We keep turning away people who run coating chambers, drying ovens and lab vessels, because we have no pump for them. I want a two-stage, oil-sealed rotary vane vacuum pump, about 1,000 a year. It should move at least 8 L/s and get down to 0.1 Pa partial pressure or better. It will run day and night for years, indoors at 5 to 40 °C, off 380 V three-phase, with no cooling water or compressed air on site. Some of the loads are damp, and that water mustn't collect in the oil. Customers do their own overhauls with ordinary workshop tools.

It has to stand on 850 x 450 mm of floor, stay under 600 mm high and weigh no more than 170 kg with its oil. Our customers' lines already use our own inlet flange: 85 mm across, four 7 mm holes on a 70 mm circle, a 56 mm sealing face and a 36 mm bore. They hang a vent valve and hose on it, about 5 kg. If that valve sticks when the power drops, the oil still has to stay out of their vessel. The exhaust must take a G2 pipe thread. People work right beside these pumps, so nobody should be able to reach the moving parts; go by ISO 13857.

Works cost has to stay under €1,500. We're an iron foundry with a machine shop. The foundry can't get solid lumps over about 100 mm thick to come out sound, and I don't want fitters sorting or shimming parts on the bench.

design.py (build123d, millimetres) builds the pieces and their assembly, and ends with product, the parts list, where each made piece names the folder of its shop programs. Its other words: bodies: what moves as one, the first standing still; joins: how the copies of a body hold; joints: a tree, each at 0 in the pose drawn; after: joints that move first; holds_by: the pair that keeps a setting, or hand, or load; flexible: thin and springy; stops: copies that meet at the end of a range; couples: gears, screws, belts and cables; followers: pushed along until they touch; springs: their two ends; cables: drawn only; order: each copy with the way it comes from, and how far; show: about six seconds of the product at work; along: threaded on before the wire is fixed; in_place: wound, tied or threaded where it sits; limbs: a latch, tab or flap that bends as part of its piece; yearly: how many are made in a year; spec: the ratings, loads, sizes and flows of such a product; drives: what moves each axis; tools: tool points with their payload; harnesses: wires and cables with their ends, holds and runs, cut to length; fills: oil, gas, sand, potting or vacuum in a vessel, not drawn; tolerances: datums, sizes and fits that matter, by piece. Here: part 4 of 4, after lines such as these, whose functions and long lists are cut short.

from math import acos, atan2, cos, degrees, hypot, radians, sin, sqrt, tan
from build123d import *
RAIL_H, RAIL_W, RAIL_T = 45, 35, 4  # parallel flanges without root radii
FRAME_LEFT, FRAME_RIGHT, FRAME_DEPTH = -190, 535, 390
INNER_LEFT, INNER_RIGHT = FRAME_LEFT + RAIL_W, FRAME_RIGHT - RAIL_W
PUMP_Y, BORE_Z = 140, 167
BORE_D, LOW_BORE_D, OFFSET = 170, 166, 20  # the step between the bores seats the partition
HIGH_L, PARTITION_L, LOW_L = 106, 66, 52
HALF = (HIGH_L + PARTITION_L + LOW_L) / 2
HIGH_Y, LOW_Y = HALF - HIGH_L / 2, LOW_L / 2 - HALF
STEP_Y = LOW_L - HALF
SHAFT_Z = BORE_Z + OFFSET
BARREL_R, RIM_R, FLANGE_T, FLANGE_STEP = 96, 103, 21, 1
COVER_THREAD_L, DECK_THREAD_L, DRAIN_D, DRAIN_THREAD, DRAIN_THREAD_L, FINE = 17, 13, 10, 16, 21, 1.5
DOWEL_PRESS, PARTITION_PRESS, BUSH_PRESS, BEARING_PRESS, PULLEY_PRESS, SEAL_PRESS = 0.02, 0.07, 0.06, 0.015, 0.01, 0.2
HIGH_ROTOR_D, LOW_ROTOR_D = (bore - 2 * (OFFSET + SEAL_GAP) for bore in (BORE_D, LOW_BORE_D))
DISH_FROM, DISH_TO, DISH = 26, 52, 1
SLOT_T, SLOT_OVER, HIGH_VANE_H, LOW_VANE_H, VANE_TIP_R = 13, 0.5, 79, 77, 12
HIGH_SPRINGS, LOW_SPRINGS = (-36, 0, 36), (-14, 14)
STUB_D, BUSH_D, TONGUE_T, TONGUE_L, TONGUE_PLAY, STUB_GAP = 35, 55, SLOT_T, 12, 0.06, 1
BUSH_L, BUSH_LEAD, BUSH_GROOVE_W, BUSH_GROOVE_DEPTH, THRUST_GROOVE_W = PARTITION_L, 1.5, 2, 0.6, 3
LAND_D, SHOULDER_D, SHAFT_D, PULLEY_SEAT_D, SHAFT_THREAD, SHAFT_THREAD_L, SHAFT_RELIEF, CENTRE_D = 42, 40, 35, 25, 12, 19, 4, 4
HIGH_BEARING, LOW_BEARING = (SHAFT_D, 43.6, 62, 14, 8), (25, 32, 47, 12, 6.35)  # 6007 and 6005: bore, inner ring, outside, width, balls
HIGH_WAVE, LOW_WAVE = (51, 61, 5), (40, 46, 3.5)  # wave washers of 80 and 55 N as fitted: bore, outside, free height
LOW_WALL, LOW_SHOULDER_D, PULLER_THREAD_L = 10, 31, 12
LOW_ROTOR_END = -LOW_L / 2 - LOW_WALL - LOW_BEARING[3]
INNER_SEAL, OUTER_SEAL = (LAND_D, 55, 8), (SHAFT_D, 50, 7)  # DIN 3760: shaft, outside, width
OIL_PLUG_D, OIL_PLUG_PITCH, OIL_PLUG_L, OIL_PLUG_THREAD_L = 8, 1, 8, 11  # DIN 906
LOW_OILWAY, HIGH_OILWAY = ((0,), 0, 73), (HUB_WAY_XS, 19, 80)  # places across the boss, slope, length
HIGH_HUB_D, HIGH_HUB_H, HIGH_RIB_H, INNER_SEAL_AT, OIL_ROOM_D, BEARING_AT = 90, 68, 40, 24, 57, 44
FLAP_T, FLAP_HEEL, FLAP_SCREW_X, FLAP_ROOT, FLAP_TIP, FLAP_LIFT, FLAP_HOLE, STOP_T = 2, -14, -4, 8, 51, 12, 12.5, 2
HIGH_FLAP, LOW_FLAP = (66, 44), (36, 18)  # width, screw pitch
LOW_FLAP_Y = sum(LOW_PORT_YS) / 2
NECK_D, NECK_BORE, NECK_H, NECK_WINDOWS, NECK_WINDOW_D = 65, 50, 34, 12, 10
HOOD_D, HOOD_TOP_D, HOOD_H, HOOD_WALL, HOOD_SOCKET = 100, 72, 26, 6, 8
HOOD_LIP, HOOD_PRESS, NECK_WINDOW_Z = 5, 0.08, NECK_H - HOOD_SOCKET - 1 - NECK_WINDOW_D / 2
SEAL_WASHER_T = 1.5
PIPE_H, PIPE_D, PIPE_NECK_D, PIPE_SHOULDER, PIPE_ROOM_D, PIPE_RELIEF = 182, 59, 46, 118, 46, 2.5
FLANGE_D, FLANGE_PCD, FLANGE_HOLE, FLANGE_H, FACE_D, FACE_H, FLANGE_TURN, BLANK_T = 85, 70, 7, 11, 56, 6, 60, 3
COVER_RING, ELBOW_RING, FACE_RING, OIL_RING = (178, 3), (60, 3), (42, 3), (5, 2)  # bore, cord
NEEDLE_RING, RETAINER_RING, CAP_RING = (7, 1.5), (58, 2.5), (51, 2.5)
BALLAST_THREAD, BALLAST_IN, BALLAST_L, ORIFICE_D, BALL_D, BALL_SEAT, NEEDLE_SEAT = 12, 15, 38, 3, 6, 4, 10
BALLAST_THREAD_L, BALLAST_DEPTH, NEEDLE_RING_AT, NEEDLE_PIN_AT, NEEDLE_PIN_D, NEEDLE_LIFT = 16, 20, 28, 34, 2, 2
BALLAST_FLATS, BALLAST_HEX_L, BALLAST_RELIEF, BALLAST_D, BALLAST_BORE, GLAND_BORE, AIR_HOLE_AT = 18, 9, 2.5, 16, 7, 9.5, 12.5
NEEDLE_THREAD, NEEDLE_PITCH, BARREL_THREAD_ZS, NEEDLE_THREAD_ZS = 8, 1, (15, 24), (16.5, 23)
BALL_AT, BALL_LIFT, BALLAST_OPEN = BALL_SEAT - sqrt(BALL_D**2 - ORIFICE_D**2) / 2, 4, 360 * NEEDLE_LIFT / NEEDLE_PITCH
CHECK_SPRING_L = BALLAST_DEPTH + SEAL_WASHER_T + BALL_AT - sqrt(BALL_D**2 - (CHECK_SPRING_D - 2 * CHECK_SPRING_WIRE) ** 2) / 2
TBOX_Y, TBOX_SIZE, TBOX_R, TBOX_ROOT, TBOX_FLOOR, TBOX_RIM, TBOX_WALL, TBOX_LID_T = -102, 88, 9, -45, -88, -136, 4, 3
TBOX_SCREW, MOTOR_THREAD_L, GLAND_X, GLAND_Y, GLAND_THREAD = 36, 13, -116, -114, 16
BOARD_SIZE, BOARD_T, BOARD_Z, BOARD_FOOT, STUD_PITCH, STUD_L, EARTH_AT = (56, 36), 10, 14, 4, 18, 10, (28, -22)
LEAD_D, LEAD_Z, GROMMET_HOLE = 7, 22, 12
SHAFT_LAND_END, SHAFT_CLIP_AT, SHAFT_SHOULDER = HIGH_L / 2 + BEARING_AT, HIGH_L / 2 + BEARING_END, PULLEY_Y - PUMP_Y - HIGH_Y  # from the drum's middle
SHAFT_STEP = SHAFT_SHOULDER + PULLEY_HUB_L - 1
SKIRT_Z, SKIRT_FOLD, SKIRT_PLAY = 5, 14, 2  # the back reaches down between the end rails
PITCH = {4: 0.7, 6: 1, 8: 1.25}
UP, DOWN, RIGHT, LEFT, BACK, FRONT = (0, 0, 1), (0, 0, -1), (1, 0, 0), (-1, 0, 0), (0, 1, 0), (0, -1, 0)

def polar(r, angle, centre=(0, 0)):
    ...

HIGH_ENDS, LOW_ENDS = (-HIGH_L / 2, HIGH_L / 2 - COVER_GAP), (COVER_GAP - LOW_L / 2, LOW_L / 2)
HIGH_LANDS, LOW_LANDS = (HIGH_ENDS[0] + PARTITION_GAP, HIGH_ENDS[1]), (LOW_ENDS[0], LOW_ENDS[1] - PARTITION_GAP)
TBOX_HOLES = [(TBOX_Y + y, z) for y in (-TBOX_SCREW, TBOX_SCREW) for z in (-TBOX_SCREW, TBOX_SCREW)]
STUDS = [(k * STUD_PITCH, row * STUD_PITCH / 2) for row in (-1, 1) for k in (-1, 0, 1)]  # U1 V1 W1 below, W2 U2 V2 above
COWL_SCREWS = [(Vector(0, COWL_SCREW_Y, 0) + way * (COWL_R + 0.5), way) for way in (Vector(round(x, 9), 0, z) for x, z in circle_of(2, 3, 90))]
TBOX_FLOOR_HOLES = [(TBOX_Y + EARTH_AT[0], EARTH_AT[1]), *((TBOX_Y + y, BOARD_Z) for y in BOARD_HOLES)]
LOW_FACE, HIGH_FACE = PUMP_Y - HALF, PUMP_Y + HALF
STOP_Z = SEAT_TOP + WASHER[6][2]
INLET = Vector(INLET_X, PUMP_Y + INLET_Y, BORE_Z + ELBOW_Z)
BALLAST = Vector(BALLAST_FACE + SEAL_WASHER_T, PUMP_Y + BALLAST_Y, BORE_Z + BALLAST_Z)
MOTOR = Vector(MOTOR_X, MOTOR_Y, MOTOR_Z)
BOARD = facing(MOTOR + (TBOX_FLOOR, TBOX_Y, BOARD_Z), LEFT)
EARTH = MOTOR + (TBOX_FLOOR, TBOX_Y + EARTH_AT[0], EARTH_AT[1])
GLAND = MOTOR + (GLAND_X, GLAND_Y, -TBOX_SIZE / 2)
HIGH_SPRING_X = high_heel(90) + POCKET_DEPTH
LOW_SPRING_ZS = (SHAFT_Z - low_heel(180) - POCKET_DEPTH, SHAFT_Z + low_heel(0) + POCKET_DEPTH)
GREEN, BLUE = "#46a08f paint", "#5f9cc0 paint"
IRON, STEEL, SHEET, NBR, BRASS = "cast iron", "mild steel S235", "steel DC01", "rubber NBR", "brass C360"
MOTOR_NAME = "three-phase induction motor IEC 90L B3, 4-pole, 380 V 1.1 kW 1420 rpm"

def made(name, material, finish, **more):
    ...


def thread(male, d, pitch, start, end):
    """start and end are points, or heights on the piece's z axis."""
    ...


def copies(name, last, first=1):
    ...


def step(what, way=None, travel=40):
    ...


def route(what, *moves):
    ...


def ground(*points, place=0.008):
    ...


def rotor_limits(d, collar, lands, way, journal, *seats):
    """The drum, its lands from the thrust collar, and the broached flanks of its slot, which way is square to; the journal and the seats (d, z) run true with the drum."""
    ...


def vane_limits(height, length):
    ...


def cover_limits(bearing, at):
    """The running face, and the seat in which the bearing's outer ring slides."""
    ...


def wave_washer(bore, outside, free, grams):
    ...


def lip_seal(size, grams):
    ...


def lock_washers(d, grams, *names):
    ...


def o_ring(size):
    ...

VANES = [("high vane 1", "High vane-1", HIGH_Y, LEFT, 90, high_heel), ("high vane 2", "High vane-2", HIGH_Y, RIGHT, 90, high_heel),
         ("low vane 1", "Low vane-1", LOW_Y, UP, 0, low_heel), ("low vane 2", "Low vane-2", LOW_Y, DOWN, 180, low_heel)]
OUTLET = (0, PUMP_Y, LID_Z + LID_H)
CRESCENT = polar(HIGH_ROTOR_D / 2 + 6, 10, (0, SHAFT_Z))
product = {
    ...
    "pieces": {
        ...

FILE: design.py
        **made("Ballast body", BRASS, "brass", threads=[thread(True, BALLAST_THREAD, FINE, -BALLAST_RELIEF, -BALLAST_IN),
                                                        thread(False, NEEDLE_THREAD, NEEDLE_PITCH, *reversed(BARREL_THREAD_ZS))]),
        **made("Ballast needle", BRASS, "brass", threads=[thread(True, NEEDLE_THREAD, NEEDLE_PITCH, *NEEDLE_THREAD_ZS)]),
        **made("Check spring", "stainless steel 304", "stainless steel"),
        **made("Pump pulley", IRON, "#7a2e26 paint"), **made("Motor pulley", IRON, "blackened steel"),
        **made("Guard band", SHEET, GREEN), **made("Guard back", SHEET, GREEN), **made("Guard front", SHEET, GREEN),
        **made("Hub plate", SHEET, GREEN),

        "Motor case": {"bought": MOTOR_NAME, "material": IRON, "finish": BLUE, "grams": 24000, "threads": [
            *(thread(False, 4, PITCH[4], (TBOX_RIM, y, z), (TBOX_RIM + MOTOR_THREAD_L, y, z)) for y, z in TBOX_HOLES),
            *(thread(False, 4, PITCH[4], (TBOX_FLOOR, y, z), (TBOX_FLOOR + MOTOR_THREAD_L, y, z)) for y, z in TBOX_FLOOR_HOLES),
            *(thread(False, 4, PITCH[4], tuple(at), tuple(at - way * MOTOR_THREAD_L)) for at, way in COWL_SCREWS),
            thread(False, GLAND_THREAD, FINE, tuple(GLAND - MOTOR), tuple(GLAND - MOTOR + (0, 0, TBOX_WALL)))]},
        "Motor shaft": {"bought": MOTOR_NAME, "material": "steel C45", "finish": "steel", "grams": 2000},
        "Rating plate": {"bought": MOTOR_NAME, "material": "aluminium 6061-T6", "finish": "aluminium", "grams": 2},
        "Terminal board": {"bought": "motor terminal board 6 x M4, 500 V, supplied with the motor", "material": "bakelite", "finish": "black plastic", "grams": 45,
                           "threads": [thread(True, 4, PITCH[4], (x, y, BOARD_T), (x, y, BOARD_T + STUD_L)) for x, y in STUDS]},
        "Star link": {"bought": "terminal link 3 x M4, supplied with the motor", "material": "brass C260", "finish": "brass", "grams": 2},
        "Terminal lid": {"bought": "terminal box lid, supplied with the motor", "material": "aluminium A380", "finish": BLUE, "grams": 110},
        "Gland": {"bought": "GLAND M16"},
        "Grommet": {"bought": "cable grommet 7 x 12 x 4", "material": NBR, "finish": "black rubber", "grams": 2},
        "Belt": {"bought": "V-belt SPZ 1387", "material": "rubber CR", "finish": "black rubber", "grams": 100},
        "Drive bearing inner": {"bought": "BEARING 6007"}, "Drive bearing outer": {"bought": "BEARING 6007"},
        "Rear bearing inner": {"bought": "BEARING 6005"}, "Rear bearing outer": {"bought": "BEARING 6005"},
        "Shaft circlip": {"bought": "circlip DIN 471 35x1.5", "material": "spring steel", "finish": "blackened steel", "grams": 4, "flexible": True},
        "Drive wave washer": wave_washer(*HIGH_WAVE, 3.5), "Rear wave washer": wave_washer(*LOW_WAVE, 1.6),
        "Lip seal": lip_seal(INNER_SEAL, 13), "Outer lip seal": lip_seal(OUTER_SEAL, 12),
        "Sight glass": {"bought": "sight glass disc 30 x 6", "material": "glass", "finish": "clear", "grams": 10},
        "Strainer": {"bought": "wire mesh cone strainer 38 x 105, 40 mesh", "material": "stainless steel 304", "finish": "stainless steel", "grams": 25},
        "Ballast knob": {"bought": "fluted push-on knob 22 x 15, bore 8", "material": "PA6", "finish": "black plastic", "grams": 6},
        "Check ball": {"bought": "BALL 6"},
        "Cover O-ring": o_ring(COVER_RING), "Elbow O-ring": o_ring(ELBOW_RING), "Flange O-ring": o_ring(FACE_RING),
        "Oil way O-ring": o_ring(OIL_RING), "Needle O-ring": o_ring(NEEDLE_RING), "Retainer O-ring": o_ring(RETAINER_RING), "Cap O-ring": o_ring(CAP_RING),
        "Fill washer": {"bought": "sealing washer DIN 7603 A 20x26", "material": "copper", "finish": GREEN, "grams": 3},
        "Drain washer": {"bought": "sealing washer DIN 7603 A 16x22", "material": "copper", "finish": GREEN, "grams": 2},
        "Ballast washer": {"bought": "sealing washer DIN 7603 A 12x18", "material": "copper", "finish": "copper", "grams": 2},
        "Pump key": {"bought": "parallel key DIN 6885 A 8x7x28", "material": "steel C45", "finish": "steel", "grams": 12},
        "Motor key": {"bought": "parallel key DIN 6885 A 8x7x40", "material": "steel C45", "finish": "steel", "grams": 17},
        "Partition pin": {"bought": "coiled spring pin ISO 8748 6x40", "material": "spring steel", "finish": "blackened steel", "grams": 5.6},
        "Needle stop pin": {"bought": "coiled spring pin ISO 8748 2x6", "material": "spring steel", "finish": "blackened steel", "grams": 0.1},
        "Cover dowel": {"bought": "ISO2338 8x35", "finish": GREEN},
        "Foot bolt": {"bought": "ISO4017 M10x30"}, "Foot washer": {"bought": "ISO7089 M10"}, "Foot nut": {"bought": "ISO4032 M10"},
        "Cover bolt": {"bought": "ISO4017 M8x35", "finish": GREEN}, "Inlet bolt": {"bought": "ISO4017 M8x30", "finish": GREEN},
        "Motor bolt": {"bought": "cup head square neck bolt ISO 8678 M8x30", "material": "bolt steel 23MnB4", "finish": "zinc steel", "grams": 18,
                       "threads": [thread(True, 8, PITCH[8], -4, -30)]},
        "Motor washer": {"bought": "ISO7089 M8"}, "Motor nut": {"bought": "ISO4032 M8"},
        "Cap screw": {"bought": "ISO4017 M6x16", "finish": GREEN}, "Retainer screw": {"bought": "ISO4017 M6x16", "finish": GREEN},
        "Guard bolt": {"bought": "ISO4017 M6x16"}, "Tab bolt": {"bought": "ISO4017 M6x16"},
        "Guard washer": {"bought": "ISO7089 M6"}, "Guard nut": {"bought": "ISO4032 M6"},
        "Flange bolt": {"bought": "ISO4017 M6x30"}, "Flange nut": {"bought": "ISO4032 M6"},
        "Seat screw": {"bought": "ISO4762 M6x20"}, "Valve screw": {"bought": "ISO4762 M6x12"}, "Baffle screw": {"bought": "ISO4762 M6x12"},
        "Flap spacer": {"bought": "ISO7089 M6"}, **lock_washers(6, 0.6, "Seat washer", "Valve washer", "Baffle washer", "Guard lock washer", "Tab lock washer"),
        **lock_washers(8, 1.1, "Box washer", "Motor lock washer"), **lock_washers(10, 2.3, "Foot lock washer"),
        "Box screw": {"bought": "ISO4762 M8x20"}, "Lid screw": {"bought": "ISO4762 M8x20", "finish": GREEN},
        "Earth lock washer": {"bought": "toothed lock washer DIN 6797 A M4", "material": "spring steel", "finish": "zinc steel", "grams": 0.15},
        "Board screw": {"bought": "ISO7045 M4x12"}, "Earth screw": {"bought": "ISO7045 M4x12"}, "Terminal lid screw": {"bought": "ISO7045 M4x12"},
        "Cowl screw": {"bought": "ISO7045 M4x12"}, "Sight screw": {"bought": "ISO7045 M4x12"},
        "Terminal washer": {"bought": "ISO7089 M4"}, "Terminal nut": {"bought": "ISO4032 M4"},
        "Oil way plug": {"bought": "taper sealing plug DIN 906 M8x1", "material": "bolt steel 23MnB4", "finish": GREEN, "grams": 2.4,
                         "threads": [thread(True, OIL_PLUG_D, OIL_PLUG_PITCH, 0, -OIL_PLUG_L)]},
        "Pulley set screw": {"bought": "ISO4026 M6x8"},  # set with thread lock
        "Pulley washer": {"bought": "heavy washer DIN 6340 13x35x5", "material": "steel C45", "finish": "blackened steel", "grams": 32},
        "Pulley nut": {"bought": "ISO7040 M12"},  # tightened to 35 N m
    },
    "bodies": {
        "frame": ["Stator-1"],
        "rotors": ["High rotor-1", "Low rotor-1", "Drive bearing inner-1", "Rear bearing inner-1", "Shaft circlip-1",
                   "Pump key-1", "Pump pulley-1", "Pulley washer-1", "Pulley nut-1"],
        "motor shaft": ["Motor shaft-1", "Motor key-1", "Motor pulley-1", "Pulley set screw-1"],
        **{name: [copy] for name, copy, *_ in VANES},
        "ballast knob": ["Ballast needle-1", "Ballast knob-1", "Needle O-ring-1"],
        "check ball": ["Check ball-1"],
    },
    "joins": [
        *([a, b, "weld"] for a in ("Front rail-1", "Rear rail-1") for b in ("Left rail-1", "Right rail-1", "Pump rail-1", "Pump rail-2")),  # MIG, dressed flush on top
        ["Motor rail-1", "Pump rail-2", "weld"], ["Motor rail-1", "Right rail-1", "weld"],
        ["Guard back-1", "Guard band-1", "weld"], ["Guard front-1", "Guard band-1", "weld"],  # stitched
        ["Partition-1", "Stator-1", "press"],
        ["Partition pin-1", "Stator-1", "press"], ["Middle bush-1", "Partition-1", "press"],
        ["Drive bearing inner-1", "High rotor-1", "press"], ["Rear bearing inner-1", "Low rotor-1", "press"],  # k5; the outer rings slide in H7
        ["Shaft circlip-1", "High rotor-1", "snap"],
        ["Lip seal-1", "High cover-1", "press"], ["Outer lip seal-1", "Seal retainer-1", "press"],
        *([pin, "Stator-1", "press"] for pin in copies("Cover dowel", 4)),
        ["Exhaust cap-1", "Exhaust neck-1", "press"], ["Ballast knob-1", "Ballast needle-1", "press"], ["Needle stop pin-1", "Ballast body-1", "press"],
        ["Grommet-1", "Right rail-1", "snap"],
    ],
    "joints": [
        {"name": "pump", "type": "hinge", "on": "frame", "moves": "rotors", "at": [0, HIGH_FACE + BEARING_AT, SHAFT_Z], "axis": FRONT},
        {"name": "motor", "type": "hinge", "on": "frame", "moves": "motor shaft", "at": MOTOR, "axis": FRONT},
        *({"name": name, "type": "slide", "on": "rotors", "moves": name, "at": [0, PUMP_Y + y, SHAFT_Z], "axis": way,
           "range": [heel(0) - heel(angle), heel(180) - heel(angle)]} for name, _, y, way, angle, heel in VANES),
        {"name": "gas ballast", "type": "screw", "on": "frame", "moves": "ballast knob", "at": BALLAST, "axis": RIGHT, "pitch": NEEDLE_PITCH, "range": [0, BALLAST_OPEN],
         "holds_by": ["Needle O-ring-1", "Ballast body-1"]},
        # The air lifts the ball until its spring balances it; no stop ends that travel
        {"name": "ballast check", "type": "slide", "on": "frame", "moves": "check ball", "at": BALLAST, "axis": LEFT, "range": [0, BALL_LIFT], "holds_by": "load"},
    ],
    "stops": [{"joint": "gas ballast", "at": 0, "between": ["Ballast needle-1", "Ballast body-1"]},
              {"joint": "gas ballast", "at": BALLAST_OPEN, "between": ["Ballast needle-1", "Needle stop pin-1"]},
              {"joint": "ballast check", "at": 0, "between": ["Check ball-1", "Ballast body-1"]}],
    "couples": [{"follows": "motor", "drive": "pump", "between": ["Motor pulley-1", "Pump pulley-1"], "belt": "Belt-1"}],
    "followers": [{"joint": name, "between": [copy, "Stator-1"], "toward": 1} for name, copy, *_ in VANES],
    "limbs": [{"name": name, "of": copy, "box": [[FLAP_ROOT, -flap[0], -1], [FLAP_TIP + 1, flap[0], FLAP_T + 1]],
               "at": [FLAP_ROOT, PUMP_Y + y, STOP_Z], "axis": FRONT, "range": [0, FLAP_LIFT]}
              for name, copy, flap, y in (("high valve", "High flap-1", HIGH_FLAP, HIGH_Y), ("low valve", "Low flap-1", LOW_FLAP, LOW_FLAP_Y))],
    "springs": [
        *({"copy": copy, "from": ["high vane 1", [-HIGH_SPRING_X, PUMP_Y + HIGH_Y + y, SHAFT_Z]], "to": ["high vane 2", [HIGH_SPRING_X, PUMP_Y + HIGH_Y + y, SHAFT_Z]]}
          for copy, y in zip(copies("High vane spring", 3), HIGH_SPRINGS)),
        *({"copy": copy, "from": ["low vane 2", [0, PUMP_Y + LOW_Y + y, LOW_SPRING_ZS[0]]], "to": ["low vane 1", [0, PUMP_Y + LOW_Y + y, LOW_SPRING_ZS[1]]]}
          for copy, y in zip(copies("Low vane spring", 2), LOW_SPRINGS)),
        {"copy": "Check spring-1", "from": ["frame", BALLAST - (BALLAST_DEPTH + SEAL_WASHER_T, 0, 0)],
         "to": ["check ball", BALLAST + (CHECK_SPRING_L - BALLAST_DEPTH - SEAL_WASHER_T, 0, 0)]},
    ],
    # 7.4 N m at 1420 r/min through belts of 63 to 280 at 96%; the motor's breakdown torque is 2.2 times that
    "drives": [{"joint": "pump", "by": ["Motor case-1", "Motor shaft-1"], "rated": 31.5, "peak": 69, "speed": 1917, "brake": False}],
    "tools": [{"on": "Inlet flange-1", "at": INLET + (0, 0, PIPE_H - FACE_H), "payload_kg": 5}],  # the user's vent valve and hose
    "fills": [{"in": "Oil box-1", "of": "mineral oil", "litres": 2}],

    # Supply: 380 V three-phase, 2.8 A, from the user's starter, which stands apart, with its 4 A aM fuses and its overload relay set to 2.8 A.
    # The motor is the only load: the supply lead reaches U1, V1, W1 and the earth screw; the link joins W2, U2, V2 in star.
    "harnesses": [{
        "name": "Supply lead", "after": "Gland-1",
        "ends": {
            "supply": {"by": "open", "at": [FRAME_RIGHT - 2, GLAND.Y, LEAD_Z], "out": LEFT},
            "strip": {"by": "strip", "at": GLAND + (0, 0, 10), "along": UP},
            **{name: {"on": "Terminal board-1", "by": "ring M4", "at": BOARD.from_local_coords((x, y, BOARD_T)), "out": DOWN, "row": LEFT}
               for name, (x, y) in zip(("u1", "v1", "w1"), STUDS)},
            "pe": {"on": "Motor case-1", "by": "ring M4", "at": EARTH, "out": FRONT, "row": LEFT},
        },
        "holds": {"gland": {"by": "Gland-1", "at": GLAND - (0, 0, 12), "along": UP},
                  "grommet": {"by": "Grommet-1", "at": [INNER_RIGHT + RAIL_T / 2, GLAND.Y, LEAD_Z], "along": LEFT}},
        # Between grommet and gland the lead lies slack under the motor, for the whole length of the slots
        "runs": [["supply", 31, "grommet", 290, "gland", 22, "strip"], ["strip", 49, "u1"], ["strip", 37, "v1"], ["strip", 35, "w1"], ["strip", 62, "pe"]],
        "cables": [{"kind": "4x1 rubber cable 450 V", "d": LEAD_D, "from": "supply", "to": "strip",
                    "cores": [["L1", "1", "1", "brown", 2.8], ["L2", "2", "2", "black", 2.8], ["L3", "3", "3", "grey", 2.8], ["PE", "4", "4", "green-yellow", 0]]}],
        "wires": [["L1", "strip.1", "u1.1", "1 mm2 brown", 2.8], ["L2", "strip.2", "v1.1", "1 mm2 black", 2.8],
                  ["L3", "strip.3", "w1.1", "1 mm2 grey", 2.8], ["PE", "strip.4", "pe.1", "1 mm2 green-yellow"]],
    }],
    "order": [
        step("Front rail-1"), step(copies("Pump rail", 2), UP, 60), step("Rear rail-1", UP, 60), step("Motor rail-1", UP, 60),
        step(["Left rail-1", "Right rail-1"], UP, 60),
        step("Grommet-1", LEFT, 20),
        step("Hub plate-1", UP, 60), step(copies("Guard washer", 8, 7), UP, 20),
        step(copies("Tab lock washer", 4, 3), UP, 20), step(copies("Tab bolt", 4, 3), UP, 25),
        {"group": "pump", "steps": [
            step("Stator-1"),
            {"group": "partition", "steps": [step("Partition-1"), step("Middle bush-1", BACK, 80)]},
            # A mandrel sets the partition upright in the stator, heated to 150 C, and clamps it on the step until both are cold; only then is the pin's hole drilled through both
            step("@partition", BACK, 190), step("Partition pin-1", UP, 80),
            {"group": "high rotor", "steps": [step("High rotor-1"), step("High vane-1", LEFT, 90),
                                              step(copies("High vane spring", 3), RIGHT, 120), step("High vane-2", RIGHT, 90)]},
            step("@high rotor", BACK, 170),
            {"group": "high cover", "steps": [step("High cover-1"), step(["Cover O-ring-1", *copies("Oil way O-ring", 2)], FRONT, 10),
                                              step(copies("Oil way plug", 2), (0, *polar(1, 90 + HIGH_OILWAY[1])), 20), step("Lip seal-1", BACK, 60)]},
            step("@high cover", BACK, 150), step(copies("Cover bolt", 6), BACK),
            step(["Drive bearing inner-1", "Drive bearing outer-1"], BACK, 120), step("Shaft circlip-1", BACK, 100), step("Drive wave washer-1", BACK, 100),
            {"group": "retainer", "steps": [step("Seal retainer-1"), step("Outer lip seal-1", FRONT, 25), step("Retainer O-ring-1", FRONT, 15)]},
            step("@retainer", BACK, 90), step(copies("Retainer screw", 4), BACK),
            # With its bearing in and its bolts snug, each cover is raised until the rotor drags, lowered by SEAL_GAP on a dial, tightened, and then dowelled
            step(copies("Cover dowel", 2), BACK),
            {"group": "low rotor", "steps": [step("Low rotor-1"), step("Low vane-2", DOWN, 90), step(copies("Low vane spring", 2), UP, 130), step("Low vane-1", UP, 90)]},
            step("@low rotor", FRONT, 110),
            {"group": "low cover", "steps": [step("Low cover-1"), step(["Cover O-ring-2", "Oil way O-ring-3"], BACK, 10), step("Oil way plug-3", UP, 20)]},
            step("@low cover", FRONT), step(copies("Cover bolt", 12, 7), FRONT),
            step(["Rear bearing inner-1", "Rear bearing outer-1"], FRONT), step("Rear wave washer-1", FRONT),
            step("Cap O-ring-1", FRONT), step("Rear cap-1", FRONT), step(copies("Cap screw", 4), FRONT), step(copies("Cover dowel", 4, 3), FRONT),
            step("Seat gasket-1", UP), step("Valve seat-1", UP), step(copies("Seat washer", 9), UP), step(copies("Seat screw", 9), UP),
            step([*copies("Oil jet", 2), "Feed pipe-1"], UP), step("Vent pipe-1", UP),
            step(["High flap-1", "Low flap-1"], UP), step(copies("Flap spacer", 4), UP), step(["High flap stop-1", "Low flap stop-1"], UP),
            step(copies("Valve washer", 4), UP), step(copies("Valve screw", 4), UP),
            step("Strainer-1", UP), step("Elbow O-ring-1", UP, 100), step("Inlet pipe-1", UP, 100), step(copies("Inlet bolt", 4), UP),
            step("Inlet flange-1", UP), step("Flange O-ring-1", UP), step("Blanking plate-1", UP),
            *(route(f"Flange bolt-{k + 1}", (0, 0, -31), (*polar(60, FLANGE_TURN + 90 * k), 0), (0, 0, 80)) for k in range(4)),
            step(copies("Flange nut", 4), UP),
            {"group": "oil box", "steps": [step("Oil box-1"), step("Sight gasket-1", LEFT), step("Sight glass-1", LEFT), step("Sight gasket-2", LEFT),
                                           step("Sight ring-1", LEFT), step(copies("Sight screw", 3), LEFT)]},
            step("Box gasket-1", UP, 220), step("@oil box", UP, 220), step(copies("Box washer", 8), UP, 160), step(copies("Box screw", 8), UP, 160),
            step("Baffle-1", UP, 160), step(copies("Baffle washer", 2), UP, 160), step(copies("Baffle screw", 2), UP, 160),
            step("Lid gasket-1", UP, 70), step("Lid-1", UP, 70), step(copies("Lid screw", 6), UP),
            {"group": "exhaust", "steps": [step("Exhaust neck-1"), step("Exhaust cap-1", UP)]},
            step("@exhaust", UP), step("Fill washer-1", UP), step("Fill plug-1", UP), step("Drain washer-1", LEFT), step("Drain plug-1", LEFT),
            {"group": "ballast valve", "steps": [
                step("Ballast body-1"),
                {"group": "needle", "steps": [step("Ballast needle-1"), step("Ballast knob-1", RIGHT, 20), step("Needle O-ring-1", LEFT, 30)]},
                step("@needle", RIGHT), step("Needle stop pin-1", DOWN, 15), step("Check ball-1", LEFT), step("Check spring-1", LEFT), step("Ballast washer-1", LEFT)]},
            step("@ballast valve", RIGHT),
            step("Pump key-1", UP, 15), step("Pump pulley-1", BACK, 70), step("Pulley washer-1", BACK), step("Pulley nut-1", BACK),
        ]},
        *(route(copies("Foot bolt", k + 1, k), (0, 0, -30.3), (x, 0, 0), (0, 0, 90)) for k, x in ((1, 40), (3, -40))),
        step("@pump", UP, 100),
        *(route(copies(name, k + 1, k), (0, 0, lift), (x, 0, 0))
          for name, lift in (("Foot washer", 16), ("Foot lock washer", 14), ("Foot nut", 12)) for k, x in ((1, -130), (3, 130))),
        {"group": "motor", "steps": [
            step(["Motor case-1", "Motor shaft-1", "Rating plate-1"]), *(step(f"Cowl screw-{k + 1}", tuple(way), 20) for k, (_, way) in enumerate(COWL_SCREWS)),
            step("Motor key-1", UP, 15), step("Motor pulley-1", BACK, 60), step("Pulley set screw-1", UP, 20),
            step("Terminal board-1", LEFT, 60), step(copies("Board screw", 2), LEFT, 70), step("Star link-1", LEFT, 60),
            step(copies("Terminal washer", 3), LEFT, 60), step(copies("Terminal nut", 6), LEFT, 60), step("Earth lock washer-1", LEFT, 60), step("Earth screw-1", LEFT, 70),
        ]},
        *(route([f"Motor bolt-{k}", f"Motor bolt-{k + 2}"], (0, 0, -31), (0, y, 0), (0, 0, 90)) for k, y in ((1, 30), (2, -30))),
        step("@motor", UP, 100), step(copies("Motor washer", 4), UP, 15), step(copies("Motor lock washer", 4), UP, 14), step(copies("Motor nut", 4), UP, 12),
        step("Gland-1", DOWN, 12), step("Terminal lid-1", LEFT, 20), step(copies("Terminal lid screw", 4), LEFT, 20),
        {"put": copies("Belt", 2), "in_place": "wound"},  # endless belts, laid on while the motor is slid toward the pump
        {"group": "guard", "steps": [step("Guard band-1"), step("Guard back-1", BACK, 20), step("Guard front-1", FRONT, 20)]},
        route("@guard", (0, SKIRT_FOLD - 2, 0), (0, 0, 340)),  # it comes down behind the shafts' ends, and is pushed forward
        step(copies("Guard washer", 6), UP, 20), step(copies("Guard bolt", 4), UP, 25),
        step(copies("Guard lock washer", 4), DOWN, 12), step(copies("Guard nut", 4), DOWN, 12),
        step(copies("Tab lock washer", 2), UP, 20), step(copies("Tab bolt", 2), UP, 25),
    ],
    "tolerances": {
        "High rotor": rotor_limits(HIGH_ROTOR_D, HIGH_ENDS[0], HIGH_LANDS, BACK, -HIGH_L / 2 - TONGUE_L, (SHAFT_D + BEARING_PRESS, SHAFT_CLIP_AT - 5),
                                   (PULLEY_SEAT_D + PULLEY_PRESS, SHAFT_STEP - 10)),
        "Low rotor": rotor_limits(LOW_ROTOR_D, LOW_ENDS[1], LOW_LANDS, RIGHT, LOW_L / 2 + TONGUE_L, (LOW_BEARING[0] + BEARING_PRESS, LOW_ROTOR_END + 5)),
        "High vane": vane_limits(HIGH_VANE_H, HIGH_L), "Low vane": vane_limits(LOW_VANE_H, LOW_L),
        "Stator": {"datums": [[0, STEP_Y, -(BORE_D + LOW_BORE_D) / 4]],
                   "features": [*({"at": [0, y, -bore / 2], "size": "H6", "ra": 0.4} for y, bore in ((HIGH_Y, BORE_D), (LOW_Y, LOW_BORE_D))),
                                *ground(*([0, y, -BARREL_R] for y in (-HALF, HALF)), place=0.01)]},
        "Partition": {"datums": [[0, -BUSH_D, -PARTITION_L / 2], [0, -(BORE_D + PARTITION_PRESS) / 2, 0]],
                      "features": [{"at": [0, -(BORE_D + PARTITION_PRESS) / 2, 0], "size": "js5", "ra": 0.8},
                                   {"at": [0, OFFSET - BUSH_D / 2, 0], "size": "H6", "position": 0.1},
                                   *ground(*([0, -BUSH_D, z] for z in (-PARTITION_L / 2, PARTITION_L / 2)))]},
        "Middle bush": {"features": [{"at": [(BUSH_D + BUSH_PRESS) / 2, 0, 0], "size": "h6"}, *ground(*([DISH_FROM - 3, 0, z] for z in (-BUSH_L / 2, BUSH_L / 2))),
                                     *({"at": [STUB_D / 2, 0, z], "size": "H6", "position": 0.02} for z in (-BUSH_L / 4, BUSH_L / 4))]},
        "High cover": cover_limits(HIGH_BEARING, BEARING_AT), "Low cover": cover_limits(LOW_BEARING, LOW_WALL),
        "Exhaust cap": {"features": [{"at": [NECK_D / 2, 0, -HOOD_SOCKET / 2], "size": "H6"}]},
        "Exhaust neck": {"features": [{"at": [(NECK_D + HOOD_PRESS) / 2, 0, NECK_H - HOOD_SOCKET / 2], "size": "h6"}]},
        "together": [["Stator", "High cover"], ["Stator", "Low cover"], ["Stator", "Partition"]],
    },
    "show": [{"move": {"gas ballast": BALLAST_OPEN}, "seconds": 0.6},
             *({"move": {"pump": 90 * k - 45, "high valve": FLAP_LIFT * (k % 2), "low valve": FLAP_LIFT * (1 - k % 2), "ballast check": BALL_LIFT * (k % 2)},
                "seconds": 0.4, "steady": True} for k in range(1, 13)),
             {"move": {"pump": 1080, "low valve": 0, "gas ballast": 0}, "seconds": 0.6}],
    # The high stage sweeps 1.67 L a turn: 8.9 L/s at 320 r/min, with the vanes' tips at 3.5 m/s
    "spec": {
        "grams": 148000,
        "size": [743, 402, 537], "volts": 380, "watts": 1100, "rpm": 320, "mbar": 0.0006, "range_c": [5, 80],
        "vacuum": ["Inlet pipe-1", "Stator-1", "Partition-1", "High cover-1", "Low cover-1", "Valve seat-1"],
        "wetted": ["Stator-1", "High rotor-1", "Low rotor-1", "Oil box-1", "High flap-1", "Low flap-1"], "meets": ["air", "water vapour", "mineral oil"],
        "mates": [["Inlet flange-1", "PCD 70", INLET + (0, 0, PIPE_H), UP], ["Lid-1", "G2", OUTLET, UP]],
        "loads": [{"joint": "pump", "newton_metres": 31.5}],
        "flows": [{"of": "air", "bar": 1, "in": INLET + (0, 0, PIPE_H - 10), "out": [-CRESCENT[0], INLET.Y, CRESCENT[1]]},
                  {"of": "air", "bar": 1, "in": [CRESCENT[0], PUMP_Y + HIGH_Y, CRESCENT[1]], "out": [-CRESCENT[0], PUMP_Y + LOW_Y, CRESCENT[1]]},
                  {"of": "air", "bar": 1, "in": [CRESCENT[0], PUMP_Y + LOW_Y, CRESCENT[1]], "out": OUTLET,
                   "open": {"low valve": FLAP_LIFT}, "shut": {"low valve": 0}}],
    },
}
